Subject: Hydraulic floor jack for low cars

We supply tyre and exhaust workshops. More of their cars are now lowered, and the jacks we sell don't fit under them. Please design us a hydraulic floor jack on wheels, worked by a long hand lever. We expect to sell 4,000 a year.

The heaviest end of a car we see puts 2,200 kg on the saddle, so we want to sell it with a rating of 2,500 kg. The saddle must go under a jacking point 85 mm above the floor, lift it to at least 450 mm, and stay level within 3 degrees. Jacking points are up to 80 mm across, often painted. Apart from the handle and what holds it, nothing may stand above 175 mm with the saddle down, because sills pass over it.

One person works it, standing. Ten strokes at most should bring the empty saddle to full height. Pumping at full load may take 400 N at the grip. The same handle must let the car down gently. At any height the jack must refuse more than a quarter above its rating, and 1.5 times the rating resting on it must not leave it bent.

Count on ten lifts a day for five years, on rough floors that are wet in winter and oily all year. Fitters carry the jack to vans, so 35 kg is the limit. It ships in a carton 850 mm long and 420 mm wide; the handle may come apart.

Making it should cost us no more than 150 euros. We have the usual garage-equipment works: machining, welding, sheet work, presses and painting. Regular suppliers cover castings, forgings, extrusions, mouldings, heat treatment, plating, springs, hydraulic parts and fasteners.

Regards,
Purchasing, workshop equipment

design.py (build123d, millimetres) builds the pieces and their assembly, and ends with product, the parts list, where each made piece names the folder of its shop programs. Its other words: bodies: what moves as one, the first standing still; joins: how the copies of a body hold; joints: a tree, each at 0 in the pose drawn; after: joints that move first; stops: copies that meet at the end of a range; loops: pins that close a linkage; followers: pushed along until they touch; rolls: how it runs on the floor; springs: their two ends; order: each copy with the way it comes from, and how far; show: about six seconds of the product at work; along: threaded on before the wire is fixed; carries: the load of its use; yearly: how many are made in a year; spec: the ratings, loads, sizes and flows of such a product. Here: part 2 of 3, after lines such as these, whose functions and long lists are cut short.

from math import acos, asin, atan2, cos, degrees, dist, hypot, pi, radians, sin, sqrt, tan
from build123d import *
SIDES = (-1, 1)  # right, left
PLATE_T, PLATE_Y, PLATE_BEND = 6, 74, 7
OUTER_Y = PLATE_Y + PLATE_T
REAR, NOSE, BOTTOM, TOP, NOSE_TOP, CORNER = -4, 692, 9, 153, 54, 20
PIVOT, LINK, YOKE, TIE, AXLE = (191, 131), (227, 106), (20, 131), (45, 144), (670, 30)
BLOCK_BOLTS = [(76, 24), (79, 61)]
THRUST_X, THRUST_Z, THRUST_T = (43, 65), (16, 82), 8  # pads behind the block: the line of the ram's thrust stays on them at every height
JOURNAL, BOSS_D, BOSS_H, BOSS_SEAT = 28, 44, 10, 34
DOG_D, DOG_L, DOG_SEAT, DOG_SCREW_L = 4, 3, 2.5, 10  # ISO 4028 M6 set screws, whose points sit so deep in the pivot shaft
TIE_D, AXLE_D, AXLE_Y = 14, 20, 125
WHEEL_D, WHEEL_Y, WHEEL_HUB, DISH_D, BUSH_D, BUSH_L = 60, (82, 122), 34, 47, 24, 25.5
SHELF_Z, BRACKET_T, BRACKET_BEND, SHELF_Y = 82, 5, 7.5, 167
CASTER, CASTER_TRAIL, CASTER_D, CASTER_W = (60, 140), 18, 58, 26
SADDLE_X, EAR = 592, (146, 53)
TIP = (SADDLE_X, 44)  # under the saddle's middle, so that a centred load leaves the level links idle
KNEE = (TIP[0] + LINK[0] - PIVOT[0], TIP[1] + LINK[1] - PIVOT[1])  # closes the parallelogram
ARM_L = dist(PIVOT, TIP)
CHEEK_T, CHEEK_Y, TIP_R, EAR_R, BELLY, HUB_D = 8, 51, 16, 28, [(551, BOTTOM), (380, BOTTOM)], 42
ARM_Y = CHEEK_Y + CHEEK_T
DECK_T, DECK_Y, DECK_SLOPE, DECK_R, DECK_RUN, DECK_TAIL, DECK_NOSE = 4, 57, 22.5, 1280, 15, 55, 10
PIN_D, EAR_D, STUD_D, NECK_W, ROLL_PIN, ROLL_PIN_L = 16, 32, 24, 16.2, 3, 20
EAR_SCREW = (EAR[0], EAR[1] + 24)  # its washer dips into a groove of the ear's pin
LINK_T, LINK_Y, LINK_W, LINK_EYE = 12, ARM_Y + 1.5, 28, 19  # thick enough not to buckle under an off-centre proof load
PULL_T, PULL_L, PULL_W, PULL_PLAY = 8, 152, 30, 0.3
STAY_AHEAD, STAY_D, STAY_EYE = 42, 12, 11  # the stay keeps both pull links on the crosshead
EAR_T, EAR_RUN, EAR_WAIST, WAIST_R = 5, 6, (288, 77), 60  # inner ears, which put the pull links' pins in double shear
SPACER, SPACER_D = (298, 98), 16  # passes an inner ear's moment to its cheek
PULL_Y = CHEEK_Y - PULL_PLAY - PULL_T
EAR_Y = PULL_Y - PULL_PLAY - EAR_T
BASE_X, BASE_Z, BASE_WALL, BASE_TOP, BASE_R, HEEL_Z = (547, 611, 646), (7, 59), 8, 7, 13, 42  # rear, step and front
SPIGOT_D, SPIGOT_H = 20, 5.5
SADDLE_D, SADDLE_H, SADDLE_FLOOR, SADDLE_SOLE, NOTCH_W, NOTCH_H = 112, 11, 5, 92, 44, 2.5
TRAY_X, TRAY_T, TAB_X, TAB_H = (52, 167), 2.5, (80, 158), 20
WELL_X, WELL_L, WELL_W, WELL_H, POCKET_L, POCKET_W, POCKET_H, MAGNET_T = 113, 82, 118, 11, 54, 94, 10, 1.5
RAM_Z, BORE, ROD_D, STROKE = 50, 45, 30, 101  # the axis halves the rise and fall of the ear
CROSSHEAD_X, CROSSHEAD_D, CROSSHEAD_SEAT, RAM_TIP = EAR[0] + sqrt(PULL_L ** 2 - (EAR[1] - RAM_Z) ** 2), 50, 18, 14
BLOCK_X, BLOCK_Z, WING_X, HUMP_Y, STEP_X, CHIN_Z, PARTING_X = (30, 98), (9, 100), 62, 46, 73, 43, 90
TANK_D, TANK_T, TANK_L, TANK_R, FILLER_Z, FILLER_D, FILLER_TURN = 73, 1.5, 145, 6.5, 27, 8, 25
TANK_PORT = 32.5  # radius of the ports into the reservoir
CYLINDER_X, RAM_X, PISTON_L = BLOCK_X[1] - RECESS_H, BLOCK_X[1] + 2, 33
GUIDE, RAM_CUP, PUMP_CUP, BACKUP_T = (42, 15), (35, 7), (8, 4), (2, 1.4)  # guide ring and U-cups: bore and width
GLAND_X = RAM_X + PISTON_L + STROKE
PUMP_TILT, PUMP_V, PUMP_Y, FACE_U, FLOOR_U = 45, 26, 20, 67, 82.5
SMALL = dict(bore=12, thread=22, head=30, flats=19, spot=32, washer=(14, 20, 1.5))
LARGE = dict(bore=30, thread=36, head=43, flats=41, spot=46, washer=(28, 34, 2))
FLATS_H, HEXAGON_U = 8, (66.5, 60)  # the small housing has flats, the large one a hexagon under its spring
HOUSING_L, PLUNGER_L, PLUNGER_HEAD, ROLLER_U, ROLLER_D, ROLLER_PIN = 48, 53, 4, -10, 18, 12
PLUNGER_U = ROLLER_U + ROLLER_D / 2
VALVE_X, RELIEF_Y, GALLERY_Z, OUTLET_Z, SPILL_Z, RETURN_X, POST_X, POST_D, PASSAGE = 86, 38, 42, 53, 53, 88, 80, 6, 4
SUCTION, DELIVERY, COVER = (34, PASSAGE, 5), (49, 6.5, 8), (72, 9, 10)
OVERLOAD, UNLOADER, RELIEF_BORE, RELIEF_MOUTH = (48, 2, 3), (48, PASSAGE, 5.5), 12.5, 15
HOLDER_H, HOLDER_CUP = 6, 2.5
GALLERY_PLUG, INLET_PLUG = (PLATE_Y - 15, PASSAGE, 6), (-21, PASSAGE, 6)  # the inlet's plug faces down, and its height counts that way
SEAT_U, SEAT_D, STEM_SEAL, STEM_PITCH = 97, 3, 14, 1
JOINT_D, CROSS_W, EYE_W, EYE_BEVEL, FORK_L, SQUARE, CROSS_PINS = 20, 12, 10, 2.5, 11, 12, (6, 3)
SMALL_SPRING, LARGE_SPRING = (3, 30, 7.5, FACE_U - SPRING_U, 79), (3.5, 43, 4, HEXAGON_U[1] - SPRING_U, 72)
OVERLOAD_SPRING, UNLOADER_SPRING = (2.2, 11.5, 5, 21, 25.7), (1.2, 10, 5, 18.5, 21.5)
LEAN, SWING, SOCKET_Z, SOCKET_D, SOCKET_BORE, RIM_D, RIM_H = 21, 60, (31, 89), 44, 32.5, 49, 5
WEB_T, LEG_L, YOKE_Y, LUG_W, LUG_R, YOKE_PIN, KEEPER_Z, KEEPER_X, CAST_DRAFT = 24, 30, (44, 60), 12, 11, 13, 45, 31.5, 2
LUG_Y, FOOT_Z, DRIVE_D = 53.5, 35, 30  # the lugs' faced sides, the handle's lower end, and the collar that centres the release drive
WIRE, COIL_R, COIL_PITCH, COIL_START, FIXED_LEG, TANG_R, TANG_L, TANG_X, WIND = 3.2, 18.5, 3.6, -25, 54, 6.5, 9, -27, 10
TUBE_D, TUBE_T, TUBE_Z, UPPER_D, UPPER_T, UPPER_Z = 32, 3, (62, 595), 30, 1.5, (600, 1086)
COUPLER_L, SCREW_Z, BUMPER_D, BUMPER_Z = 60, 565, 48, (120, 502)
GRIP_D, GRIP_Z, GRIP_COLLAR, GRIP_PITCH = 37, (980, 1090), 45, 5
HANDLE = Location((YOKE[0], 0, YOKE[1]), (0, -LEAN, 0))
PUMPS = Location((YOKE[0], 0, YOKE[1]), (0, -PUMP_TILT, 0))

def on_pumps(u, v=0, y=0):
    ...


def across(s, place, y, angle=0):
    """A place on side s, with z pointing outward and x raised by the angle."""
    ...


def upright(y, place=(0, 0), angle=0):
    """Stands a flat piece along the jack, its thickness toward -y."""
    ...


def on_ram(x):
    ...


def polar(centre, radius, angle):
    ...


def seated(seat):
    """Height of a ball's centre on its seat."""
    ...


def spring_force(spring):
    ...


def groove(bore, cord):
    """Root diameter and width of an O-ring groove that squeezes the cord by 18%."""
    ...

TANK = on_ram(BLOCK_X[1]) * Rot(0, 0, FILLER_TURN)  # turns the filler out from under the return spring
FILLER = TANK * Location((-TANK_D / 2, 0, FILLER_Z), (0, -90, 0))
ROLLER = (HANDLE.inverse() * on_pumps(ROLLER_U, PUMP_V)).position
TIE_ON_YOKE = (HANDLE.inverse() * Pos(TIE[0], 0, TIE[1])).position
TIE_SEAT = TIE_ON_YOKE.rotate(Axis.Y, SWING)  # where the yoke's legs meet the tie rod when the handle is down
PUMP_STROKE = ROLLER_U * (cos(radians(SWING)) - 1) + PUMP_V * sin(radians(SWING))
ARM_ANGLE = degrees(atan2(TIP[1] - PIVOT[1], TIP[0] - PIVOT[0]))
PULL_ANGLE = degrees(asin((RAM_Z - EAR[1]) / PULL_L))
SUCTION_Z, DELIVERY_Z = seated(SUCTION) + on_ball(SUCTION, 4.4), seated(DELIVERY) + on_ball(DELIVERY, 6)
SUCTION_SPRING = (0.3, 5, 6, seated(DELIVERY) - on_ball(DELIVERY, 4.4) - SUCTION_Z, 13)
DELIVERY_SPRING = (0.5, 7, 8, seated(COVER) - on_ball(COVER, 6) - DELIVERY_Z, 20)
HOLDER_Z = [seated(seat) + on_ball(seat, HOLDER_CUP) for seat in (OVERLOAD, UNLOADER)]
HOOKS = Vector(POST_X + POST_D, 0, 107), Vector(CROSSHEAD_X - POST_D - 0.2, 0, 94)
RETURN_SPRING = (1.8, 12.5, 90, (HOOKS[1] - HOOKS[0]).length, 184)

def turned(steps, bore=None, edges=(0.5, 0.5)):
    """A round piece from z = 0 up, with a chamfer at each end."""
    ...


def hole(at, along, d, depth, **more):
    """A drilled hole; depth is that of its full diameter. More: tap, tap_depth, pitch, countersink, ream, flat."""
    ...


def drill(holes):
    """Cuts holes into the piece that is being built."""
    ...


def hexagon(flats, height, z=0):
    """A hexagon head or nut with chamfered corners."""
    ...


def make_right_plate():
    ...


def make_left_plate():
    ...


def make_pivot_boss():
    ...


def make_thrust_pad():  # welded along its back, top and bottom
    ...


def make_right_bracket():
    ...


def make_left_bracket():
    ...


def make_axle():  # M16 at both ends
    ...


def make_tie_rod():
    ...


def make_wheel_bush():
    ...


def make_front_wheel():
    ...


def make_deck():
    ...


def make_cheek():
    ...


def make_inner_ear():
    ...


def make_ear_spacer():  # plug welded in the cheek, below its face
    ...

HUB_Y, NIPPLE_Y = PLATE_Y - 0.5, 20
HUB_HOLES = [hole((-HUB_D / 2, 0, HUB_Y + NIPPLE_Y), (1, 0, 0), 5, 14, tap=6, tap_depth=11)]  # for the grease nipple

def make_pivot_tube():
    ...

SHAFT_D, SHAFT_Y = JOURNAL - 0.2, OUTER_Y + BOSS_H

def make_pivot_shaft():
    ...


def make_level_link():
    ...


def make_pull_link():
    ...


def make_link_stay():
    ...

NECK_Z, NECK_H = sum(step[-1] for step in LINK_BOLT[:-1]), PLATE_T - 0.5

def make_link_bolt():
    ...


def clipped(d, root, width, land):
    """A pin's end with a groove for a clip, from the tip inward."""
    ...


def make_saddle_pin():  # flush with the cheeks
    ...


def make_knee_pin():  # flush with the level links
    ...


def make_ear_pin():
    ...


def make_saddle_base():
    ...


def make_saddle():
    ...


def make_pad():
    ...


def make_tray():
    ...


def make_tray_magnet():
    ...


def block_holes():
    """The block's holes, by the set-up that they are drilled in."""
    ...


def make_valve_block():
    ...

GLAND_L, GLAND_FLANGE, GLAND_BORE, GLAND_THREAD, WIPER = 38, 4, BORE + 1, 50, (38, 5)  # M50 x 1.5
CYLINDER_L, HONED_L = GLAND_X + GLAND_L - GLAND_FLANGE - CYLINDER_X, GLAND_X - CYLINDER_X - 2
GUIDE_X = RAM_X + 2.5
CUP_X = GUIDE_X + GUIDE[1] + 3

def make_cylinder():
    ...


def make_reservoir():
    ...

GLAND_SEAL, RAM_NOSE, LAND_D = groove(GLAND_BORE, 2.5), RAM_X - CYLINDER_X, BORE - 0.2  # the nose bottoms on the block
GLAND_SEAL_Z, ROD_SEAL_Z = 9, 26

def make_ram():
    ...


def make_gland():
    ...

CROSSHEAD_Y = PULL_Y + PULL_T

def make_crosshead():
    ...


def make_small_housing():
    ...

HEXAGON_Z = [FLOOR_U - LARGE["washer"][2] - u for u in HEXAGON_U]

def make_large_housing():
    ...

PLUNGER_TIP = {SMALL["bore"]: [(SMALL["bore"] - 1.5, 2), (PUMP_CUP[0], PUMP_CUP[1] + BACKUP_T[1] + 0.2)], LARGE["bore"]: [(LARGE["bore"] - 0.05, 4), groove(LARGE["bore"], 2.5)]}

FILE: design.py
def plunger_steps(pump):
    d, tip = pump["bore"] - 0.05, PLUNGER_TIP[pump["bore"]]
    return [*tip, (d, PLUNGER_L - PLUNGER_HEAD - 2 - sum(length for _, length in tip)), (d - 0.6, 2), (pump["head"], PLUNGER_HEAD)]


def make_small_piston():
    return turned(plunger_steps(SMALL))


def make_large_piston():
    return turned(plunger_steps(LARGE))

RELIEF_SEAL = groove(RELIEF_MOUTH, 2)
RELIEF_SCREW = [(6.5, 4), (12.2, 14, 0.5), (14, 13.7), (12, 2.3), (RELIEF_MOUTH - 0.1, 1), RELIEF_SEAL, (RELIEF_MOUTH - 0.1, 5)]  # M14 x 1.5
SLOT_W, SLOT_H = 2, 3


def make_ball_holder():  # its cup centres the ball, and the bore guides it
    return turned([(5, RELIEF_BORE - 0.9, 3), (RELIEF_BORE - 0.9, HOLDER_H - 3), (6.5, 5)], [(HOLDER_CUP, 1.5), (0, HOLDER_H + 3.5)], (0, 0.5))


def make_relief_screw():
    with BuildPart() as screw:
        add(turned(RELIEF_SCREW, edges=(0.5, 1)))
        with Locations(screw.faces().sort_by(Axis.Z)[-1]):
            Box(20, SLOT_W, 2 * SLOT_H, mode=Mode.SUBTRACT)
    return screw.part


def fork_cuts():
    """What is milled away to leave a universal joint's two ears, which point up about z = 0."""
    with BuildPart() as cuts:
        with BuildSketch(Plane.XZ) as ear:
            with Locations((0, -FORK_L)):
                Rectangle(EYE_W, FORK_L + EYE_W / 2, align=(Align.CENTER, Align.MIN))
            chamfer(ear.vertices().group_by(Axis.Y)[-1], EYE_BEVEL)
        Box(2 * JOINT_D, 2 * JOINT_D, 2 * FORK_L)
        extrude(amount=JOINT_D, both=True, mode=Mode.SUBTRACT)
        Box(JOINT_D, CROSS_W + 0.2, 2 * FORK_L)
    return cuts.part


NEEDLE = 1.3  # the needle's tip reaches so far into the seat
STEM_L, STEM_GROOVE = SEAT_U + NEEDLE, groove(STEM_SEAL, 2)
STEM = [(SEAT_D - 2 * NEEDLE * tan(radians(30)), SEAT_D + 6 * tan(radians(30)), NEEDLE + 3), (SEAT_D + 6 * tan(radians(30)), 4.5), (8.4, 10, 0.8), (10, 10.7), (8.4, 2),
        (STEM_SEAL - 0.1, 2), STEM_GROOVE, (STEM_SEAL - 0.1, 12 - STEM_GROOVE[1]), (JOINT_D, 62 + EYE_W / 2)]  # M10 x 1
STEM_HOLES = [hole((0, JOINT_D / 2, STEM_L), (0, -1, 0), CROSS_PINS[0] - 0.2, JOINT_D + 2, ream=CROSS_PINS[0])]
DRIVE_Z = (FOOT_Z - STEM_PITCH, 52, 60)  # the square's root, and its pointed end
DRIVE = [(JOINT_D, DRIVE_Z[0] - 9 + EYE_W / 2), (JOINT_D, DRIVE_D, 5), (DRIVE_D, 4), (16.5, DRIVE_Z[1] - DRIVE_Z[0]), (16.5, 5, DRIVE_Z[2] - DRIVE_Z[1])]
DRIVE_HOLES = [hole((JOINT_D / 2, 0, 0), (-1, 0, 0), CROSS_PINS[1] + 0.1, JOINT_D + 2)]


def make_release_stem():
    with BuildPart() as stem:
        add(turned(STEM, edges=(0, 0)))
        add(fork_cuts().moved(Pos(0, 0, STEM_L)), mode=Mode.SUBTRACT)
        drill(STEM_HOLES)
    return stem.part


def make_release_drive():
    with BuildPart() as drive:
        add(Pos(0, 0, -EYE_W / 2) * turned(DRIVE, edges=(0, 0)))
        add(fork_cuts().moved(Rot(180, 0, 90)), mode=Mode.SUBTRACT)
        with BuildSketch(Plane.XY.offset(DRIVE_Z[0])):
            Circle(DRIVE_D / 2)
            Rectangle(SQUARE, SQUARE, mode=Mode.SUBTRACT)
        extrude(amount=DRIVE_Z[2], mode=Mode.SUBTRACT)
        drill(DRIVE_HOLES)
    return drive.part


CROSS_HOLES = [hole((0, CROSS_W / 2, 0), (0, -1, 0), CROSS_PINS[0] - 0.2, CROSS_W + 2, ream=CROSS_PINS[0]),
               hole((CROSS_W / 2, 0, 0), (-1, 0, 0), CROSS_PINS[1], CROSS_W + 2)]
CROSS_PIN_HOLES = [hole((CROSS_PINS[0] / 2, 0, JOINT_D / 2), (-1, 0, 0), CROSS_PINS[1], CROSS_PINS[0] + 2)]


def make_cross_block():
    with BuildPart() as cross:
        Box(CROSS_W, CROSS_W, CROSS_W)
        drill(CROSS_HOLES)
    return cross.part


def make_cross_pin():
    with BuildPart() as pin:
        add(turned([(CROSS_PINS[0] - 0.05, JOINT_D)]))
        drill(CROSS_PIN_HOLES)
    return pin.part


def make_spring(spring):
    wire, outer, _, fitted, _ = spring
    return make_washer(outer - 2 * wire, outer, fitted)


# ---------------------------------------------------------------- Yoke and handle

LUG = (ROLLER.X, ROLLER.Z)
LUG_SOLE = polar(LUG, LUG_R, 255), (0, -19)
LUG_FACES = [hole((ROLLER.X, s * YOKE_Y[1], ROLLER.Z), (0, -s, 0), 2 * LUG_R + 2, YOKE_Y[1] - LUG_Y, flat=True) for s in SIDES]


def yoke_casting(stock=1.5):
    """Parted at x = 0; z runs along the handle, x forward."""
    (z0, z1), (y0, y1), draft = SOCKET_Z, YOKE_Y, tan(radians(CAST_DRAFT))
    outer, neck = y1 + stock + 0.5, z1 - RIM_H - 1
    with BuildSketch(Plane.YZ) as web:
        Polygon((y0, -LEG_L), (outer, -LEG_L), (outer, 20), (SOCKET_D / 2 - 1, neck), (12, neck), (12, z0 + 2), (y0 - 14, z0 + 2), (y0, 14), align=None)
        fillet(web.vertices().filter_by(lambda v: v.X > SOCKET_D / 2), 5)
    with BuildPart() as shoulder:  # flares from the socket into the leg
        loft([Plane.XY.offset(z) * Face(Wire(Edge.make_ellipse(x, y))) for z, x, y in ((4, 9, y1 - 3), (26, SOCKET_D / 2 - 1, y1 - 3), (neck - 1, SOCKET_D / 2 - 1.5, 18))], ruled=True)
        extrude(web.sketch, SOCKET_D / 2, both=True, taper=CAST_DRAFT, mode=Mode.INTERSECT)
    with BuildPart() as leg:
        extrude(web.sketch, WEB_T / 2, both=True, taper=CAST_DRAFT)
        fillet(leg.edges().filter_by(lambda e: abs(abs(e.center().X) - WEB_T / 2) < 0.01 and (e.center().Y > y0 + 4 or e.center().Z < -LEG_L + 4)), 4)
        add(shoulder.part)
        with BuildPart():  # lug for the roller
            with BuildSketch(Plane.YZ):
                with Locations((y0 + 0.3, -20)):
                    Rectangle(LUG_W, 60, align=Align.MIN)
            extrude(amount=ROLLER.X - LUG_R - 1, taper=1.2)
            with BuildSketch(Plane.XZ):
                with BuildLine():
                    Polyline(*LUG_SOLE, (0, 36), (-WEB_T / 2 + 3, 34), polar(LUG, LUG_R, 135))
                    ThreePointArc(*[polar(LUG, LUG_R, a) for a in (135, 200, 255)])
                make_face()
            extrude(amount=-y1, mode=Mode.INTERSECT)
        with BuildPart() as toe:  # rests on the tie rod when the handle is up
            sole, tip = TIE_ON_YOKE.Z + TIE_D / 2 - TIE_ON_YOKE.X * draft + 0.01, TIE_ON_YOKE.X + 2.5
            with BuildSketch(Plane.YZ):
                with Locations((y0 + 0.5, sole)):
                    RectangleRounded(13, 20, 3, align=Align.MIN)
            extrude(amount=tip, taper=CAST_DRAFT)
            split(bisect_by=Plane((tip, 0, sole + 8), z_dir=(-2, 0, -3)))
        with Locations(across(1, (TIE_SEAT.X + 3, TIE_SEAT.Z), 0)):  # seat for the tie rod
            Cylinder(TIE_D / 2 + 3, 3 * y1, mode=Mode.SUBTRACT)
    with BuildPart() as yoke:
        with BuildSketch(Plane.XZ) as socket:
            Polygon((0, z0 - 1), (SOCKET_D / 2, z0 + 0.5), (SOCKET_D / 2, z1 - RIM_H - 2), (RIM_D / 2, z1 - RIM_H + 1), (RIM_D / 2, z1 + stock), (0, z1 + 2 * stock), align=None)
            fillet(socket.vertices().filter_by(lambda v: z0 + 1 < v.Y < z1 - 1), 3)
        revolve(axis=Axis.Z)
        add([leg.part, leg.part.mirror(Plane.XZ)])
        with BuildSketch(Plane.YZ):  # boss for the bolt that keeps the handle in
            with Locations((0, KEEPER_Z)):
                Circle(11.5)
        extrude(amount=-KEEPER_X, taper=4)
    return yoke.part


YOKE_HOLES = [hole((0, -YOKE_Y[1], 0), (0, 1, 0), YOKE_PIN - 0.3, 2 * YOKE_Y[1] + 2, ream=YOKE_PIN),
              hole((ROLLER.X, -LUG_Y, ROLLER.Z), (0, 1, 0), ROLLER_PIN - 0.3, 2 * YOKE_Y[1], ream=ROLLER_PIN),
              hole((-KEEPER_X, 0, KEEPER_Z), (1, 0, 0), 8.5, 24, tap=10, tap_depth=21)]


def make_yoke():
    with BuildPart() as yoke:
        add(yoke_casting())
        with Locations((0, 0, SOCKET_Z[1] - 100)):
            Box(200, 2 * YOKE_Y[1], 200, mode=Mode.INTERSECT)
        with Locations((0, 0, SOCKET_Z[1])):
            Hole(SOCKET_BORE / 2, SOCKET_Z[1] - SOCKET_Z[0] + 4)
        drill(LUG_FACES + YOKE_HOLES)
    return yoke.part


YOKE_BOLT, YOKE_BOLT_HEAD = [(YOKE_PIN - 0.2, 14), (YOKE_PIN - 0.2, 16, 1.5), (16, 21.3)], (24, 10)  # pilot, M16


def make_yoke_bolt():
    with BuildPart() as bolt:
        add(turned(YOKE_BOLT, edges=(1, 0)))
        add(hexagon(*YOKE_BOLT_HEAD, sum(s[-1] for s in YOKE_BOLT)))
    return bolt.part


def tang_place():
    """Where a torsion spring's free tang lies under the roller's lug, as (x, z) from the yoke's pivot."""
    (x0, z0), (x1, z1) = LUG_SOLE
    slope = atan2(z1 - z0, x1 - x0)
    return Vector(TANG_X, z0 + (TANG_X - x0) * tan(slope) - (WIRE / 2 + 0.2) / cos(slope)).rotate(Axis.Z, LEAN)


TANG, COIL_Y = tang_place(), PLATE_Y - WIRE / 2 - 0.5
FREE_LEG = sqrt(TANG.length ** 2 - COIL_R ** 2) - TANG_R
COIL_ANGLE = 720 + degrees(atan2(TANG.Y, TANG.X) - acos(COIL_R / TANG.length)) % 360 - COIL_START


def torsion_path():
    """The left spring's wire: from the side plate (z = 0 at its first turn), up the fixed leg, round the weld nut, and under the lug."""
    coil = Helix(COIL_PITCH, COIL_PITCH * COIL_ANGLE / 360, COIL_R).edge().rotate(Axis.Z, COIL_START)
    ends = []
    for start, angle, leg, way in ((coil @ 0, COIL_START - 90, FIXED_LEG, -1), (coil @ 1, COIL_START + COIL_ANGLE + 90, FREE_LEG, 1)):
        along, out = Vector(polar((0, 0), 1, angle)), Vector(0, 0, way)
        knee = start + along * leg
        tang = knee + (along + out) * TANG_R
        ends += [Edge.make_line(start, knee), Edge.make_tangent_arc(knee, along, tang), Edge.make_line(tang, tang + out * TANG_L)]
    return Wire([coil, *ends])


def make_left_yoke_spring():
    path = torsion_path()
    with BuildPart() as spring:
        with BuildSketch(Plane(path @ 0, z_dir=path % 0)):
            Circle(WIRE / 2)
        sweep(path=path)
    return spring.part


def make_right_yoke_spring():
    return mirror(make_left_yoke_spring(), Plane.XY)


ROLLER_Y, ROLLER_CLIP_Y = YOKE_Y[0] - 0.5, LUG_Y + 0.2  # the roller has room for the lugs' cast inner faces

def make_roller():
    return turned([(ROLLER_D, 2 * ROLLER_Y)], [(ROLLER_PIN, 2 * ROLLER_Y)])


def make_roller_pin():  # grooves for DIN 6799 size 9
    end = clipped(ROLLER_PIN - 0.1, 9, 1.15, 2)
    return turned([*end, (ROLLER_PIN - 0.1, 2 * ROLLER_CLIP_Y), *end[::-1]])


FOOT_L, FOOT_SINK, FOOT_SQUARE = TUBE_Z[0] - FOOT_Z + 15, 4, 22
FOOT = ([(TUBE_D, KEEPER_Z - FOOT_Z - 5.5), (TUBE_D - 7, 11), (TUBE_D, TUBE_Z[0] - KEEPER_Z - 7.5), (TUBE_D, TUBE_D - 2 * TUBE_T - 0.3, 2), (TUBE_D - 2 * TUBE_T - 0.3, 15)],
        [(SQUARE + 0.5 + 2 * FOOT_SINK, SQUARE + 0.5, FOOT_SINK), (SQUARE + 0.5, FOOT_SQUARE - FOOT_SINK), (19, FOOT_L - FOOT_SQUARE)])


def make_handle_foot():  # its weld lies in the groove under the tube and is dressed flush
    with BuildPart() as foot:
        add(turned(*FOOT, (1, 1)))
        Box(SQUARE + 0.5, SQUARE + 0.5, 2 * FOOT_L, mode=Mode.SUBTRACT)
    return foot.part


LOWER_HOLES = [hole((TUBE_D / 2, 0, SCREW_Z - TUBE_Z[0]), (-1, 0, 0), 6.6, 6)]
NECK = UPPER_Z[0] - TUBE_Z[1]
COUPLER = [(TUBE_D - 2 * TUBE_T - 0.4, COUPLER_L), (TUBE_D - 2 * TUBE_T - 0.4, UPPER_D, NECK - 1), (UPPER_D, 1), (UPPER_D - 2 * UPPER_T - 0.3, 20)]
COUPLER_HOLES = [hole((TUBE_D / 2 - TUBE_T, 0, SCREW_Z - TUBE_Z[1] + COUPLER_L), (-1, 0, 0), 5, 13, tap=6, tap_depth=10)]


def make_lower_tube():
    with BuildPart() as tube:
        add(make_washer(TUBE_D - 2 * TUBE_T, TUBE_D, TUBE_Z[1] - TUBE_Z[0]))
        drill(LOWER_HOLES)
    return tube.part


def make_coupler():
    with BuildPart() as coupler:
        add(turned(COUPLER, edges=(1, 1)))
        drill(COUPLER_HOLES)
    return coupler.part


def make_upper_tube():
    return make_washer(UPPER_D - 2 * UPPER_T, UPPER_D, UPPER_Z[1] - UPPER_Z[0])


def make_bumper():
    return make_washer(TUBE_D - 1, BUMPER_D, BUMPER_Z[1] - BUMPER_Z[0])


GRIP_L, GRIP_BORE = GRIP_Z[1] - GRIP_Z[0], (UPPER_D - 1.5, UPPER_Z[1] - GRIP_Z[0])


def make_grip():
    with BuildPart() as grip:
        add(turned([(GRIP_COLLAR, 2.5), (GRIP_D, GRIP_L - 2.5)], [GRIP_BORE, (0, GRIP_L - GRIP_BORE[1])], (0.6, 2)))
        with BuildPart(mode=Mode.SUBTRACT):  # rings on the front and back
            with Locations([(0, 0, z) for z in range(8, GRIP_L - 7, GRIP_PITCH)]):
                add(make_washer(GRIP_D - 1.6, GRIP_D + 1, 1.5))
            Box(9, GRIP_COLLAR, 2 * GRIP_L, mode=Mode.SUBTRACT)
        with BuildSketch(Plane.XY.offset(6)):  # flutes on both sides
            with PolarLocations(GRIP_D / 2, 3, -104, 28, endpoint=True):
                Circle(1)
            mirror(about=Plane.XZ)
        extrude(amount=GRIP_L - 11, mode=Mode.SUBTRACT)
    return grip.part


# ---------------------------------------------------------------- Bought parts

def make_washer(bore, outside, thickness):
    return turned([(outside, thickness)], [(bore, thickness)], (0, 0))


def make_nut(d, flats, height, collar=0):
    with BuildPart() as nut:
        add(hexagon(flats, height))
        if collar:
            add(Pos(0, 0, height) * turned([(flats * 0.94, flats * 0.8, collar)], edges=(0, 0)))
        Hole(d / 2)
    return nut.part


def make_screw(d, length, head=None, key=0):
    """head: (flats, height) of a hexagon, or with a key the steps of a round one; none for a set screw."""
    with BuildPart() as screw:
        add(Pos(0, 0, -length) * turned([(d, length)], edges=(0.6, 0)))
        if head:
            add(turned(head, edges=(0, 0)) if key else hexagon(*head))
        if key:
            with BuildSketch(screw.faces().sort_by(Axis.Z)[-1]):
                RegularPolygon(key / 2, 6, major_radius=False)
            extrude(amount=-0.6 * key, mode=Mode.SUBTRACT)
    return screw.part


def make_dog_screw():
    with BuildPart() as screw:
        add(make_screw(6, DOG_SCREW_L - DOG_L, key=3))
        add(Pos(0, 0, -DOG_SCREW_L) * turned([(DOG_D, DOG_L)], edges=(0, 0)))
    return screw.part


def make_countersunk_screw(d, length, key):
    head = 0.62 * d
    with BuildPart() as screw:
        add(Pos(0, 0, -head) * make_screw(d, length - head, [(d, d + 2 * head, head)], key))
    return screw.part


def make_clip(root, outside, thickness, mouth):
    with BuildPart() as clip:
        add(make_washer(root, outside, thickness))
        Box(outside, mouth, 3 * thickness, align=(Align.MIN, Align.CENTER, Align.CENTER), mode=Mode.SUBTRACT)
    return clip.part


def make_split_ring(bore, outside, width):
    """A guide or backup ring, cut on the slant so that its ends overlap."""
    with BuildPart() as ring:
        add(make_washer(bore, outside, width))
        with Locations(Location((outside / 2, 0, width / 2), (45, 0, 0))):
            Box(outside, 0.2, 3 * width, mode=Mode.SUBTRACT)
    return ring.part


def make_u_cup(bore, root, width):
    """A piston seal, with its lips toward z = 0."""
    r0, r1, wall = root / 2, bore / 2, (bore - root) / 2
    with BuildPart() as cup:
        with BuildSketch(Plane.XZ):
            Polygon((r0 - 0.08 * wall, 0), (r0 + 0.3 * wall, 0), ((r0 + r1) / 2, 0.4 * width), (r1 - 0.3 * wall, 0), (r1 + 0.08 * wall, 0), (r1, width), (r0, width), align=None)
        revolve(axis=Axis.Z)
    return cup.part


def make_wiper():
    return turned([(WIPER[0] + 0.1, WIPER[1])], [(ROD_D + 2, ROD_D - 0.5, WIPER[1])], (0.3, 0))


def make_grease_nipple():
    with BuildPart() as nipple:
        add(Pos(0, 0, -5.5) * turned([(6, 5.5)], edges=(0.6, 0)))
        add(hexagon(7, 3))
        add(Pos(0, 0, 3) * turned([(4.8, 2.5), (4.8, 6.5, 1.5), (6.5, 4.5, 3)], edges=(0, 0)))
    return nipple.part


def make_weld_nut():
    with BuildPart() as nut:
        add(make_nut(16, 24, 13))
        add(Pos(0, 0, 13) * make_washer(16, 18.8, 1.5))
    return nut.part


def make_post(length):
    return Pos(0, 0, -length) * turned([(POST_D + 0.05, length), (10.5, 1), (10.5, 5, 2.9)])


def make_ball(d):
    return Sphere(d / 2)


def make_o_ring(bore, cord):
    return Torus((bore + cord) / 2, cord / 2)


def make_filler_plug():
    return turned([(FILLER_D, FILLER_D + 1.5, 2), (FILLER_D + 0.3, TANK_T + 0.4), (14, 2.5)], edges=(0, 1))


def make_caster_stem():
    return turned([(18, 8), (44, 2), (44, 40, 4), (12, 26)], edges=(0, 1))


def make_caster_fork():
    crown, axle, half = SHELF_Z - 14, (-CASTER_TRAIL, CASTER_D / 2), CASTER_W / 2 + 1
    with BuildPart() as caster:
        with BuildSketch(Plane.XZ):
            with BuildLine():
                Polyline(polar(axle, 15, 165), (-20, crown), (20, crown), polar(axle, 15, -32))
                ThreePointArc(*[polar(axle, 15, a) for a in (-32, 250, 165)])
            make_face()
        extrude(amount=half + 3, both=True)
        with Locations((0, 0, (crown - 3) / 2)):
            Box(100, 2 * half, crown - 3, mode=Mode.SUBTRACT)
        add(Pos(0, 0, crown) * turned([(46, 7.9)], [(18.2, 7.9)], (2, 2)))
        add(across(-1, axle, -half - 4.5) * turned([(14, 1.5), (10, 2 * half + 6), (14, 1.5)], edges=(1, 1)))
    return caster.part


def make_caster_wheel():
    return turned([(CASTER_D, CASTER_W)], [(10.2, CASTER_W)], (2, 2))


if __name__ == "__main__":
    nut16, washer16, lock16 = make_nut(16, 24, 14.8), make_washer(17, 30, 3), make_washer(16.2, 27.4, 3.5)
    lock12, clip9, roll_pin = make_washer(12.2, 21.1, 2.5), make_clip(9, 18.5, 1.1, 7.6), turned([(ROLL_PIN + 0.05, ROLL_PIN_L)], [(ROLL_PIN - 1.2, ROLL_PIN_L)], (0.2, 0.2))
    button = [(10.5, 0.5), (10.5, 9.5, 0.8), (9.5, 5, 2)]
    levels = [across(-s, LINK, -LINK_Y - LINK_T, ARM_ANGLE) for s in SIDES]
    pulls = [across(s, EAR, PULL_Y, PULL_ANGLE) for s in SIDES]
    hub = across(1, PIVOT, -HUB_Y)
    saddle = Pos(SADDLE_X, 0, BASE_Z[1])
    bolted = [across(s, p, OUTER_Y) for s in SIDES for p in BLOCK_BOLTS]
    casters = [Pos(CASTER[0], s * CASTER[1], 0) for s in SIDES]
    stacks, reliefs = [Pos(VALVE_X, s * PUMP_Y, 0) for s in SIDES], [Pos(VALVE_X, s * RELIEF_Y, 0) for s in SIDES]
    inlets = [p * Rot(180, 0, 0) * Pos(0, 0, seated(INLET_PLUG)) for p in stacks]
    holders = [p * Pos(0, 0, z) for p, z in zip(reliefs, HOLDER_Z)]
    screws = [p * Pos(0, 0, HOLDER_H + spring[3] - RELIEF_SCREW[0][1]) for p, spring in zip(holders, (OVERLOAD_SPRING, UNLOADER_SPRING))]
    small, large = (on_pumps(FLOOR_U, PUMP_V, s * PUMP_Y) for s in SIDES)
    keeper = HANDLE * Location((-KEEPER_X, 0, KEEPER_Z), (0, -90, 0))
    roller, drawn = HANDLE * Pos(ROLLER), Pos(0, 0, FLOOR_U - PLUNGER_U - PLUNGER_L)
    assembly = Compound(children=[
        upright(-PLATE_Y) * make_right_plate(),  # Right plate-1
        upright(PLATE_Y) * make_left_plate(),  # Left plate-1
        *[across(s, PIVOT, PLATE_Y) * make_pivot_boss() for s in SIDES],  # Pivot boss
        across(1, PIVOT, -SHAFT_Y) * make_pivot_shaft(),  # Pivot shaft-1
        *[Location((PIVOT[0] - SHAFT_D / 2 + DOG_SEAT - DOG_SCREW_L, s * (OUTER_Y + BOSS_H / 2), PIVOT[1]), (0, -90, 0)) * make_dog_screw() for s in SIDES],  # Pivot screw
        *[across(s, (THRUST_X[1], sum(THRUST_Z) / 2), PLATE_Y - THRUST_T) * make_thrust_pad() for s in SIDES],  # Thrust pad
        Pos(0, 0, SHELF_Z) * make_right_bracket(),  # Right bracket-1
        Pos(0, 0, SHELF_Z) * make_left_bracket(),  # Left bracket-1
        across(1, AXLE, -AXLE_Y) * make_axle(),  # Axle-1
        *[across(s, AXLE, OUTER_Y) * make_wheel_bush() for s in SIDES],  # Wheel bush
        *[across(s, AXLE, OUTER_Y + 0.5) * make_front_wheel() for s in SIDES],  # Front wheel
        *[across(s, AXLE, OUTER_Y + BUSH_L) * washer16 for s in SIDES],  # Axle washer
        *[across(s, AXLE, OUTER_Y + BUSH_L + 3) * make_nut(16, 24, 11, 5) for s in SIDES],  # Axle nut
        across(1, TIE, -PLATE_Y) * make_tie_rod(),  # Tie rod-1
        *[across(s, TIE, OUTER_Y) * make_washer(8.1, 14.8, 2) for s in SIDES],  # Tie washer
        *[across(s, TIE, OUTER_Y + 2) * make_screw(8, 20, (13, 5.3)) for s in SIDES],  # Tie bolt
        *[place * lock12 for place in bolted],  # Block washer
        *[place * Pos(0, 0, 2.5) * make_screw(12, 25, (18, 7.5)) for place in bolted],  # Block bolt
        *[p * Pos(0, 0, SHELF_Z - 14) * make_caster_stem() for p in casters],  # Caster stem
        *[p * make_caster_fork() for p in casters],  # Caster fork
        *[p * across(1, (-CASTER_TRAIL, CASTER_D / 2), -CASTER_W / 2) * make_caster_wheel() for p in casters],  # Caster wheel
        *[p * Pos(0, 0, SHELF_Z + BRACKET_T) * lock12 for p in casters],  # Caster washer
        *[p * Pos(0, 0, SHELF_Z + BRACKET_T + 2.5) * make_nut(12, 19, 8, 4) for p in casters],  # Caster nut
        Pos(0, 0, TOP) * make_tray(),  # Tray-1
        Pos(WELL_X, 0, TOP + TRAY_T - WELL_H - POCKET_H) * make_tray_magnet(),  # Tray magnet-1

        *[upright(y) * make_cheek() for y in (-CHEEK_Y, ARM_Y)],  # Cheek
        *[upright(y) * make_inner_ear() for y in (-EAR_Y, EAR_Y + EAR_T)],  # Inner ear
        *[across(s, SPACER, EAR_Y) * make_ear_spacer() for s in SIDES],  # Ear spacer
        upright(DECK_Y) * make_deck(),  # Deck-1
        hub * make_pivot_tube(),  # Pivot tube-1
        hub * Location(HUB_HOLES[0]["at"], (0, -90, 0)) * make_grease_nipple(),  # Grease nipple-1
        *[p * make_level_link() for p in levels],  # Level link
        *[across(s, LINK, PLATE_Y - NECK_Z) * make_link_bolt() for s in SIDES],  # Link bolt
        *[across(s, LINK, OUTER_Y) * lock16 for s in SIDES],  # Link washer
        *[across(s, LINK, OUTER_Y + 3.5) * Rot(0, 0, 30) * nut16 for s in SIDES],  # Link nut
        saddle * make_saddle_base(),  # Saddle base-1
        across(1, TIP, -ARM_Y, 90) * make_saddle_pin(),  # Saddle pin-1
        across(1, KNEE, -LINK_Y - LINK_T, ARM_ANGLE) * make_knee_pin(),  # Knee pin-1
        *[across(s, TIP, CHEEK_Y, 90) * Location((TIP_R - 0.5, 0, CHEEK_T / 2), (0, -90, 0)) * roll_pin for s in SIDES],  # Spring pin
        *[p * Location((ARM_L + LINK_W / 2 - 0.5, 0, LINK_T / 2), (0, -90, 0)) * roll_pin for p in levels],  # Spring pin
        saddle * make_saddle(),  # Saddle-1
        saddle * Pos(0, 0, SPIGOT_H) * make_washer(6.6, 22, 2),  # Saddle washer-1
        saddle * Pos(0, 0, SPIGOT_H + 2) * make_screw(6, 12, button, 4),  # Saddle screw-1
        saddle * Pos(0, 0, SADDLE_FLOOR) * make_pad(),  # Pad-1
        *[p * make_pull_link() for p in pulls],  # Pull link
        pulls[1] * Pos(PULL_L + STAY_AHEAD, 0, -2 * PULL_Y) * make_link_stay(),  # Link stay-1
        *[p * Pos(PULL_L + STAY_AHEAD, 0, PULL_T - 0.08) * make_countersunk_screw(6, 16, 4) for p in pulls],  # Stay screw
        *[across(s, EAR, EAR_Y) * make_ear_pin() for s in SIDES],  # Ear pin
        *[across(s, EAR_SCREW, ARM_Y) * make_washer(6.6, 22, 2) for s in SIDES],  # Ear washer
        *[across(s, EAR_SCREW, ARM_Y + 2) * make_screw(6, 8, button, 4) for s in SIDES],  # Ear screw
        upright(CROSSHEAD_Y, (CROSSHEAD_X, RAM_Z)) * make_crosshead(),  # Crosshead-1
        Pos(CROSSHEAD_X, 0, HOOKS[1].Z + 1) * make_post(35),  # Crosshead post-1
        on_ram(CROSSHEAD_X + CROSSHEAD_D / 2 + 0.22) * Rot(0, 0, 180) * make_clip(10, 20, 1.2, 8.4),  # Ram clip-1

        make_valve_block(),  # Valve block-1
        on_ram(CYLINDER_X) * make_cylinder(),  # Cylinder-1
        TANK * make_reservoir(),  # Reservoir-1
        FILLER * Pos(0, 0, -TANK_T - 2.4) * make_filler_plug(),  # Filler plug-1
        on_ram(CYLINDER_X) * make_ram(),  # Ram-1
        on_ram(GUIDE_X + 0.1) * make_split_ring(GUIDE[0], BORE - 0.05, GUIDE[1]),  # Guide ring-1
        on_ram(CUP_X) * make_u_cup(BORE, *RAM_CUP),  # Ram seal-1
        on_ram(CUP_X + RAM_CUP[1]) * make_split_ring(RAM_CUP[0], BORE - 0.02, BACKUP_T[0]),  # Ram backup ring-1
        on_ram(GLAND_X) * make_gland(),  # Gland-1
        on_ram(GLAND_X + GLAND_SEAL_Z + GLAND_SEAL[1] / 2) * make_o_ring(41.5, 2.5),  # Gland seal-1
        on_ram(GLAND_X + ROD_SEAL_Z + GLAND_SEAL[1] / 2) * make_o_ring(29.5, 2.5),  # Rod seal-1
        on_ram(GLAND_X + GLAND_L - WIPER[1]) * make_wiper(),  # Wiper-1
        Pos(POST_X, 0, HOOKS[0].Z + 1) * make_post(20),  # Spring post-1
        Plane(HOOKS[0], z_dir=HOOKS[1] - HOOKS[0]).location * make_spring(RETURN_SPRING),  # Return spring-1
        Pos(RETURN_X, 0, BLOCK_Z[1] - 5.5) * turned([(PASSAGE + 0.05, 4.5)]),  # Return plug-1
        small * make_washer(*SMALL["washer"]),  # Small pump washer-1
        large * make_washer(*LARGE["washer"]),  # Large pump washer-1
        small * Pos(0, 0, SMALL["washer"][2]) * make_small_housing(),  # Small housing-1
        large * Pos(0, 0, LARGE["washer"][2]) * make_large_housing(),  # Large housing-1
        small * Pos(0, 0, FLOOR_U - FACE_U) * make_spring(SMALL_SPRING),  # Small pump spring-1

        large * Pos(0, 0, FLOOR_U - HEXAGON_U[1]) * make_spring(LARGE_SPRING),  # Large pump spring-1
        small * drawn * make_small_piston(),  # Small piston-1
        large * drawn * make_large_piston(),  # Large piston-1
        small * drawn * Pos(0, 0, 2.2) * make_u_cup(SMALL["bore"], *PUMP_CUP),  # Small piston seal-1
        small * drawn * Pos(0, 0, 2.2 + PUMP_CUP[1]) * make_split_ring(PUMP_CUP[0], SMALL["bore"] - 0.02, BACKUP_T[1]),  # Small backup ring-1
        large * drawn * Pos(0, 0, 5.7) * make_o_ring(25.5, 2.5),  # Large piston seal-1
        *[p * Pos(0, 0, seated(SUCTION)) * make_ball(SUCTION[2]) for p in stacks],  # Suction ball
        *[p * Pos(0, 0, SUCTION_Z) * make_spring(SUCTION_SPRING) for p in stacks],  # Suction spring
        *[p * Pos(0, 0, seated(DELIVERY)) * make_ball(DELIVERY[2]) for p in stacks],  # Delivery ball
        *[p * Pos(0, 0, DELIVERY_Z) * make_spring(DELIVERY_SPRING) for p in stacks],  # Delivery spring
        *[p * Pos(0, 0, seated(COVER)) * make_ball(COVER[2]) for p in stacks],  # Cover ball
        *[p * Pos(0, 0, seated(COVER) + COVER[2] / 2 + 16) * make_screw(12, 16, key=6) for p in stacks],  # Cover screw
        *[across(s, (VALVE_X, GALLERY_Z), seated(GALLERY_PLUG)) * make_ball(GALLERY_PLUG[2]) for s in SIDES],  # Gallery ball
        *[across(s, (VALVE_X, GALLERY_Z), seated(GALLERY_PLUG) + GALLERY_PLUG[2] / 2 + 8) * make_screw(8, 8, key=4) for s in SIDES],  # Gallery screw
        *[p * make_ball(INLET_PLUG[2]) for p in inlets],  # Inlet ball
        *[p * Pos(0, 0, INLET_PLUG[2] / 2 + 6) * make_screw(8, 6, key=4) for p in inlets],  # Inlet screw
        reliefs[0] * Pos(0, 0, seated(OVERLOAD)) * make_ball(OVERLOAD[2]),  # Overload ball-1
        reliefs[1] * Pos(0, 0, seated(UNLOADER)) * make_ball(UNLOADER[2]),  # Relief ball-1
        *[p * make_ball_holder() for p in holders],  # Ball holder
        holders[0] * Pos(0, 0, HOLDER_H) * make_spring(OVERLOAD_SPRING),  # Overload spring-1
        holders[1] * Pos(0, 0, HOLDER_H) * make_spring(UNLOADER_SPRING),  # Unloader spring-1
        *[p * make_relief_screw() for p in screws],  # Relief screw
        *[p * Pos(0, 0, 21.5 + RELIEF_SEAL[1] / 2) * make_o_ring(11.5, 2) for p in screws],  # Relief seal
        on_pumps(STEM_L) * make_release_stem(),  # Release stem-1
        on_pumps(74 - STEM_GROOVE[1] / 2) * make_o_ring(10.5, 2),  # Stem seal-1
        HANDLE * make_cross_block(),  # Cross block-1
        HANDLE * across(1, (0, 0), -JOINT_D / 2) * make_cross_pin(),  # Cross pin-1
        HANDLE * Location((-JOINT_D / 2, 0, 0), (0, 90, 0)) * turned([(CROSS_PINS[1] + grooved, JOINT_D * k) for grooved, k in ((0, 0.25), (0.04, 0.5), (0, 0.25))], edges=(0.3, 0.3)),  # Cross dowel-1
        HANDLE * make_release_drive(),  # Release drive-1

        HANDLE * make_yoke(),  # Yoke-1
        *[across(s, YOKE, OUTER_Y + 3.5 - sum(step[-1] for step in YOKE_BOLT)) * make_yoke_bolt() for s in SIDES],  # Yoke bolt
        *[across(s, YOKE, OUTER_Y) * lock16 for s in SIDES],  # Yoke washer
        *[across(s, YOKE, PLATE_Y - 13) * make_weld_nut() for s in SIDES],  # Yoke nut
        upright(-COIL_Y, YOKE) * make_right_yoke_spring(),  # Right yoke spring-1
        upright(COIL_Y, YOKE) * make_left_yoke_spring(),  # Left yoke spring-1
        roller * across(1, (0, 0), -ROLLER_Y) * make_roller(),  # Roller-1
        roller * across(1, (0, 0), -ROLLER_CLIP_Y - 3.15) * make_roller_pin(),  # Roller pin-1
        *[roller * across(s, (0, 0), ROLLER_CLIP_Y + 0.02) * clip9 for s in SIDES],  # Roller clip
        keeper * make_washer(10.2, 18.1, 2.2),  # Keeper washer-1
        keeper * Pos(0, 0, 2.2) * make_screw(10, 20, (16, 6.4)),  # Keeper bolt-1
        HANDLE * Pos(0, 0, FOOT_Z) * make_handle_foot(),  # Handle foot-1
        HANDLE * Pos(0, 0, TUBE_Z[0]) * make_lower_tube(),  # Lower tube-1
        HANDLE * Pos(0, 0, BUMPER_Z[0]) * make_bumper(),  # Bumper-1
        HANDLE * Pos(0, 0, TUBE_Z[1] - COUPLER_L) * make_coupler(),  # Coupler-1
        HANDLE * Location((TUBE_D / 2, 0, SCREW_Z), (0, 90, 0)) * make_screw(6, 10, [(10, 6)], 5),  # Handle screw-1
        HANDLE * Pos(0, 0, UPPER_Z[0]) * make_upper_tube(),  # Upper tube-1
        HANDLE * Pos(0, 0, GRIP_Z[0]) * make_grip(),  # Grip-1
    ])

BLACK, YELLOW, ZINC = "#2b2b2d paint", "#ffbe00 paint", "zinc steel"
S355, C45, CRMO, FREE = "structural steel S355", "steel C45", "alloy steel 42CrMo4", "free-cutting steel 11SMnPb30"
X, Y, Z, UP_HANDLE, UP_PUMPS = Vector(1, 0, 0), Vector(0, 1, 0), Vector(0, 0, 1), Plane(HANDLE).z_dir, Plane(PUMPS).z_dir
HANDS = (("right", 1, -1), ("left", 2, 1))  # name, copy number, side
RATING, EFFICIENCY = 24500, 0.94  # newtons on the saddle; greased pins and the seals take the rest
# The oil's pressure is highest with the arm down: 833 bar at the rating. The overload valve opens at 888
WORKING_BAR = 10 * RATING * (TIP[0] - PIVOT[0]) / (PIVOT[1] - EAR[1] - (PIVOT[0] - EAR[0]) * tan(radians(PULL_ANGLE))) / (pi * BORE ** 2 / 4) / EFFICIENCY
OVERLOAD_BAR = 10 * spring_force(OVERLOAD_SPRING) / (pi * OVERLOAD[1] ** 2 / 4)
RAM_STEP = PUMP_STROKE * (SMALL["bore"] ** 2 + LARGE["bore"] ** 2) / BORE ** 2  # one stroke of the handle, without load
IN_CYLINDER, IN_RESERVOIR = (BLOCK_X[1], 0, RAM_Z + 19), (BLOCK_X[1] + 20, 0, RAM_Z - TANK_PORT)


def made(material, finish, *names, **more):
    return {n: {"folder": n.lower().replace(" ", "_"), "material": material, "finish": finish, **more} for n in names}


def bought(what, *names, **more):
    return {n: {"bought": what, **more} for n in names}


def thread(male, d, pitch, start, end):
    return {"male": male, "d": d, "pitch": pitch, "from": start, "to": end}


def screwed(d, pitch, z0, z1, male=True):
    return [thread(male, d, pitch, (0, 0, z0), (0, 0, z1))]


def at(place, y=0):
    return place[0], y, place[1]


def hinge(name, on, where, axis=-Y, **more):
    return {"name": name, "type": "hinge", "on": on, "moves": name, "at": where, "axis": axis, **more}


def slide(name, where, axis, travel, **more):
    return {"name": name, "type": "slide", "on": "frame", "moves": name, "at": where, "axis": axis, "range": [0, travel], **more}


def put(way, travel, *copies):
    """One step for each copy, all from the same side."""
    return [{"put": [c if c[0] == "@" or c[-1].isdigit() else c + "-1"], "from": way, "travel": travel} for c in copies]


def both(travel, *pieces, way=None):
    """The right and the left copy of each piece, each from its own side."""
    return [step for p in pieces for _, n, s in HANDS for step in put(Y * s if way is None else way, travel, f"{p}-{n}")]


def group(name, first, *steps):
    return {"group": name, "steps": [{"put": [first]}, *steps]}


def one(*pieces):
    return [p + "-1" for p in pieces]


def two(*pieces):
    return [f"{p}-{n}" for p in pieces for n in (1, 2)]


def sprung(copy, below, above, start, way, spring):
    return {"copy": copy, "from": [below, start], "to": [above, Vector(start) + way * spring[3]]}


def pose(seconds, **joints):
    return {"move": {"yoke": 0, "stem": 0, **joints}, "seconds": seconds}


product = {
    "name": "Low-profile hydraulic trolley jack, 2.5 t",
    "yearly": 4000,
    "pieces": {
        **made(S355, BLACK, "Right plate", "Left plate", "Thrust pad"),
        **made(S355, BLACK, "Pivot boss", "Right bracket", "Left bracket", "Level link", "Lower tube", "Upper tube", "Coupler", "Handle foot"),
        **made("steel DC01", BLACK, "Reservoir"),
        **made(S355, YELLOW, "Cheek", "Inner ear", "Ear spacer", "Deck", "Pivot tube"),
        **made(CRMO, YELLOW, "Pivot shaft"),
        **made(CRMO, "blackened steel", "Pull link", "Ear pin"),
        **made("ductile iron", YELLOW, "Yoke", "Saddle base"),
        **made("cast iron", "#141414 paint", "Front wheel"),
        **made(C45, BLACK, "Saddle"),
        **made(CRMO, ZINC, "Axle", threads=screwed(16, 2, 0, AXLE_Y - OUTER_Y - BUSH_L) + screwed(16, 2, AXLE_Y + OUTER_Y + BUSH_L, 2 * AXLE_Y)),
        **made(CRMO, ZINC, "Tie rod", "Saddle pin", "Knee pin", "Roller pin", "Crosshead"),
        **made("bolt steel 23MnB4", ZINC, "Link bolt", "Yoke bolt"),
        **made(FREE, ZINC, "Wheel bush", "Link stay"),
        **made(C45, "blackened steel", "Roller", "Release drive", "Cross block", "Cross pin"),
        **made(CRMO, "chrome", "Ram"),
        **made(C45, "chrome", "Small piston", "Large piston"),
        **made("cold-heading steel C10C", "blackened steel", "Ball holder"),
        **made(S355, BLACK, "Valve block", threads=[
            thread(False, h["tap"], h["pitch"], h["at"], Vector(h["at"]) + Vector(h["along"]) * h["tap_depth"])
            for holes in block_holes().values() for h in holes if "pitch" in h]),
        **made(CRMO, BLACK, "Cylinder", threads=screwed(GLAND_THREAD, 1.5, CYLINDER_L - 15, CYLINDER_L, False)),
        **made("ductile iron", "blackened steel", "Gland", threads=screwed(GLAND_THREAD, 1.5, 20, 31)),
        **made(CRMO, "blackened steel", "Small housing", threads=screwed(SMALL["thread"], 1.5, 4, 17)),
        **made(C45, "blackened steel", "Large housing", threads=screwed(LARGE["thread"], 1.5, 2, HEXAGON_Z[0] - 2.5)),
        **made(C45, "blackened steel", "Release stem", threads=screwed(10, STEM_PITCH, NEEDLE + 7.5, NEEDLE + 19)),
        **made(FREE, ZINC, "Relief screw", threads=screwed(14, 1.5, 4, 18.2)),
        **made("spring steel", "blackened steel", "Return spring", "Small pump spring", "Large pump spring", "Suction spring", "Delivery spring",
               "Overload spring", "Unloader spring", "Right yoke spring", "Left yoke spring"),
        **made("ABS", "#ffbe00 plastic", "Tray"),
        **made("rubber NBR", "black rubber", "Pad", "Grip"),
        **made("foam", "#303030 plastic", "Bumper"),
        **bought("swivel caster 58 x 26, M12 stem, 600 kg", "Caster stem", finish=ZINC, material="steel", grams=100, threads=screwed(12, 1.75, 16, 40)),
        **bought("swivel caster 58 x 26, M12 stem, 600 kg", "Caster fork", finish=ZINC, material="steel", grams=200),
        **bought("swivel caster 58 x 26, M12 stem, 600 kg", "Caster wheel", finish="#141414 paint", material="cast iron", grams=350),
        **bought("magnetic sheet 47 x 87 x 1.5, self-adhesive", "Tray magnet", finish="#a89c88 plastic", material="ferrite sheet", grams=24),
        **bought("oil filler plug 8 with breather, NBR", "Filler plug", finish="black rubber", material="rubber NBR", grams=1),
        **bought("polyurethane U-cup 45 x 35 x 7, 95 Shore A", "Ram seal", finish="#2a7a5a plastic", material="TPU", grams=4),
        **bought("polyurethane U-cup 12 x 8 x 4, 95 Shore A", "Small piston seal", finish="#2a7a5a plastic", material="TPU", grams=0.3),
        **bought("polyurethane wiper 30 x 38 x 5", "Wiper", finish="#2a7a5a plastic", material="TPU", grams=2),
        **bought("scarf-cut nylon backup ring 45 x 35 x 2", "Ram backup ring", finish="white plastic", material="PA6", grams=1.5, flexible=True),
        **bought("scarf-cut nylon backup ring 12 x 8 x 1.4", "Small backup ring", finish="white plastic", material="PA6", grams=0.1, flexible=True),
        **bought("split piston guide ring 45 x 42 x 15, fabric laminate", "Guide ring", finish="#8a5a30 plastic", material="phenolic laminate", grams=4, flexible=True),
        **bought("grease nipple DIN 71412 A M6", "Grease nipple", finish=ZINC, material="steel", grams=3, threads=screwed(6, 1, -5.5, 0)),
        **bought("spring pin ISO 8752 3 x 20", "Spring pin", finish="blackened steel", material="spring steel", grams=0.7),
        **bought("copper sealing washer DIN 7603 14 x 20 x 1.5", "Small pump washer", finish="copper", material="copper", grams=2),
        **bought("copper sealing washer DIN 7603 28 x 34 x 2", "Large pump washer", finish="copper", material="copper", grams=2),
        **bought("spring washer DIN 127 M16", "Link washer", "Yoke washer", finish="blackened steel", material="spring steel", grams=9),
        **bought("spring washer DIN 127 M12", "Block washer", "Caster washer", finish="blackened steel", material="spring steel", grams=4),
        **bought("spring washer DIN 127 M10", "Keeper washer", finish="blackened steel", material="spring steel", grams=3),
        **bought("spring washer DIN 127 M8", "Tie washer", finish="blackened steel", material="spring steel", grams=2),
        **bought("centre-grooved pin ISO 8743 3 x 20", "Cross dowel", finish="blackened steel", material="steel", grams=1),
        **bought("pull-type expander plug 4 x 4.5", "Return plug", finish="blackened steel", material="steel", grams=0.5),
        **bought("grooved pin with round head ISO 8746 6 x 35", "Crosshead post", finish="blackened steel", material="steel", grams=10),
        **bought("grooved pin with round head ISO 8746 6 x 20", "Spring post", finish="blackened steel", material="steel", grams=5),
        **bought("extra large washer ISO 7094 M6", "Saddle washer", "Ear washer", finish=ZINC, material="steel", grams=6),
        **bought("ISO7089 M16", "Axle washer"), **bought("ISO4032 M16", "Link nut"),
        **bought("lock nut DIN 985 M16", "Axle nut", finish=ZINC, material="steel", grams=32, threads=screwed(16, 2, 0, 16, False)),
        **bought("weld nut DIN 929 M16, unplated", "Yoke nut", finish=BLACK, material="steel", grams=28, threads=screwed(16, 2, 0, 14.5, False)),
        **bought("lock nut DIN 985 M12", "Caster nut", finish=ZINC, material="steel", grams=17, threads=screwed(12, 1.75, 0, 12, False)),
        **bought("ISO4017 M8x20", "Tie bolt"), **bought("ISO4017 M12x25", "Block bolt"),
        **bought("ISO4017 M10x20", "Keeper bolt"), **bought("ISO4762 M6x10", "Handle screw"),
        **bought("ISO7380 M6x12", "Saddle screw"), **bought("ISO7380 M6x8", "Ear screw"), **bought("ISO10642 M6x16", "Stay screw"),
        **bought("ISO4026 M12x16", "Cover screw"), **bought("ISO4026 M8x8", "Gallery screw"), **bought("ISO4026 M8x6", "Inlet screw"),
        **bought("dog-point set screw ISO 4028 M6x10, with thread-locking patch", "Pivot screw", finish="blackened steel", material="steel", grams=1.4,
                 threads=screwed(6, 1, DOG_L - DOG_SCREW_L, 0)),
        **bought("DIN6799 10", "Ram clip"), **bought("DIN6799 9", "Roller clip"),
        **bought("BALL 5", "Suction ball"), **bought("BALL 5.5", "Relief ball"), **bought("BALL 8", "Delivery ball"), **bought("BALL 10", "Cover ball"),
        **bought("BALL 6", "Gallery ball", "Inlet ball"), **bought("BALL 3", "Overload ball"),
        **bought("ORING 41.5x2.5", "Gland seal"), **bought("ORING 29.5x2.5", "Rod seal"), **bought("ORING 25.5x2.5", "Large piston seal"),
        **bought("ORING 11.5x2", "Relief seal"), **bought("ORING 10.5x2", "Stem seal")},
    "bodies": {
        "frame": one("Right plate", "Left plate", "Valve block"),
        "arm": one("Deck", "Pivot tube", "Grease nipple", "Saddle pin") + two("Cheek", "Inner ear", "Ear spacer", "Spring pin", "Ear pin", "Ear washer", "Ear screw"),
        "level links": one("Knee pin") + two("Level link") + ["Spring pin-3", "Spring pin-4"],
        "pull links": one("Link stay") + two("Pull link", "Stay screw"),
        "saddle base": one("Saddle base", "Saddle washer", "Saddle screw"),
        "saddle": one("Saddle", "Pad"),
        "ram": one("Ram", "Guide ring", "Ram seal", "Ram backup ring", "Ram clip", "Crosshead", "Crosshead post"),
        "yoke": one("Yoke", "Roller pin", "Keeper washer", "Keeper bolt") + two("Roller clip"),
        "roller": one("Roller"),
        "handle": one("Handle foot", "Lower tube", "Bumper", "Coupler", "Handle screw", "Upper tube", "Grip"),
        "small piston": one("Small piston", "Small piston seal", "Small backup ring", "Small pump spring"),
        "large piston": one("Large piston", "Large piston seal", "Large pump spring"),
        "stem": one("Release stem", "Stem seal"),
        "cross": one("Cross block", "Cross pin", "Cross dowel"),
        "drive": one("Release drive"),
        "right relief valve": ["Overload ball-1", "Ball holder-1"], "left relief valve": ["Relief ball-1", "Ball holder-2"],
        **{f"{hand} {body}": [f"{p}-{n}" for p in pieces] for hand, n, _ in HANDS for body, *pieces in (
            ("wheel", "Front wheel"), ("caster", "Caster fork"), ("caster wheel", "Caster wheel"),
            ("suction valve", "Suction ball"), ("delivery valve", "Delivery ball"))}},
    "joins": [  # MIG welds
        ["Pivot boss-1", "Right plate-1", "weld"], ["Pivot boss-2", "Left plate-1", "weld"],
        ["Yoke nut-1", "Right plate-1", "weld"], ["Yoke nut-2", "Left plate-1", "weld"],
        ["Thrust pad-1", "Right plate-1", "weld"], ["Thrust pad-2", "Left plate-1", "weld"],
        ["Right bracket-1", "Right plate-1", "weld"], ["Left bracket-1", "Left plate-1", "weld"],
        *[[cheek, other, "weld"] for cheek in two("Cheek", "Inner ear") for other in one("Deck", "Pivot tube")], ["Deck-1", "Pivot tube-1", "weld"],
        *[[f"Ear spacer-{n}", f"{plate}-{n}", "weld"] for _, n, _ in HANDS for plate in ("Cheek", "Inner ear")],
        ["Cylinder-1", "Valve block-1", "weld"], ["Reservoir-1", "Valve block-1", "weld"], ["Reservoir-1", "Cylinder-1", "weld"],
        ["Handle foot-1", "Lower tube-1", "weld"], ["Coupler-1", "Upper tube-1", "weld"],
        ["Bumper-1", "Lower tube-1", "press"], ["Grip-1", "Upper tube-1", "press"], ["Filler plug-1", "Reservoir-1", "press"],
        ["Return plug-1", "Valve block-1", "press"], ["Spring post-1", "Valve block-1", "press"], ["Crosshead post-1", "Crosshead-1", "press"],
        *[[screw, "Valve block-1", "glue"] for screw in two("Relief screw")],  # threadlocker, once they are set
        *[[f"Spring pin-{n}", copy, "press"] for n, copy in enumerate(two("Cheek", "Level link"), 1)], ["Wiper-1", "Gland-1", "press"],
        ["Cross dowel-1", "Cross block-1", "press"], ["Pad-1", "Saddle-1", "press"],
        ["Tray-1", "Right plate-1", "snap"], ["Tray-1", "Left plate-1", "snap"], ["Tray magnet-1", "Tray-1", "glue"]],
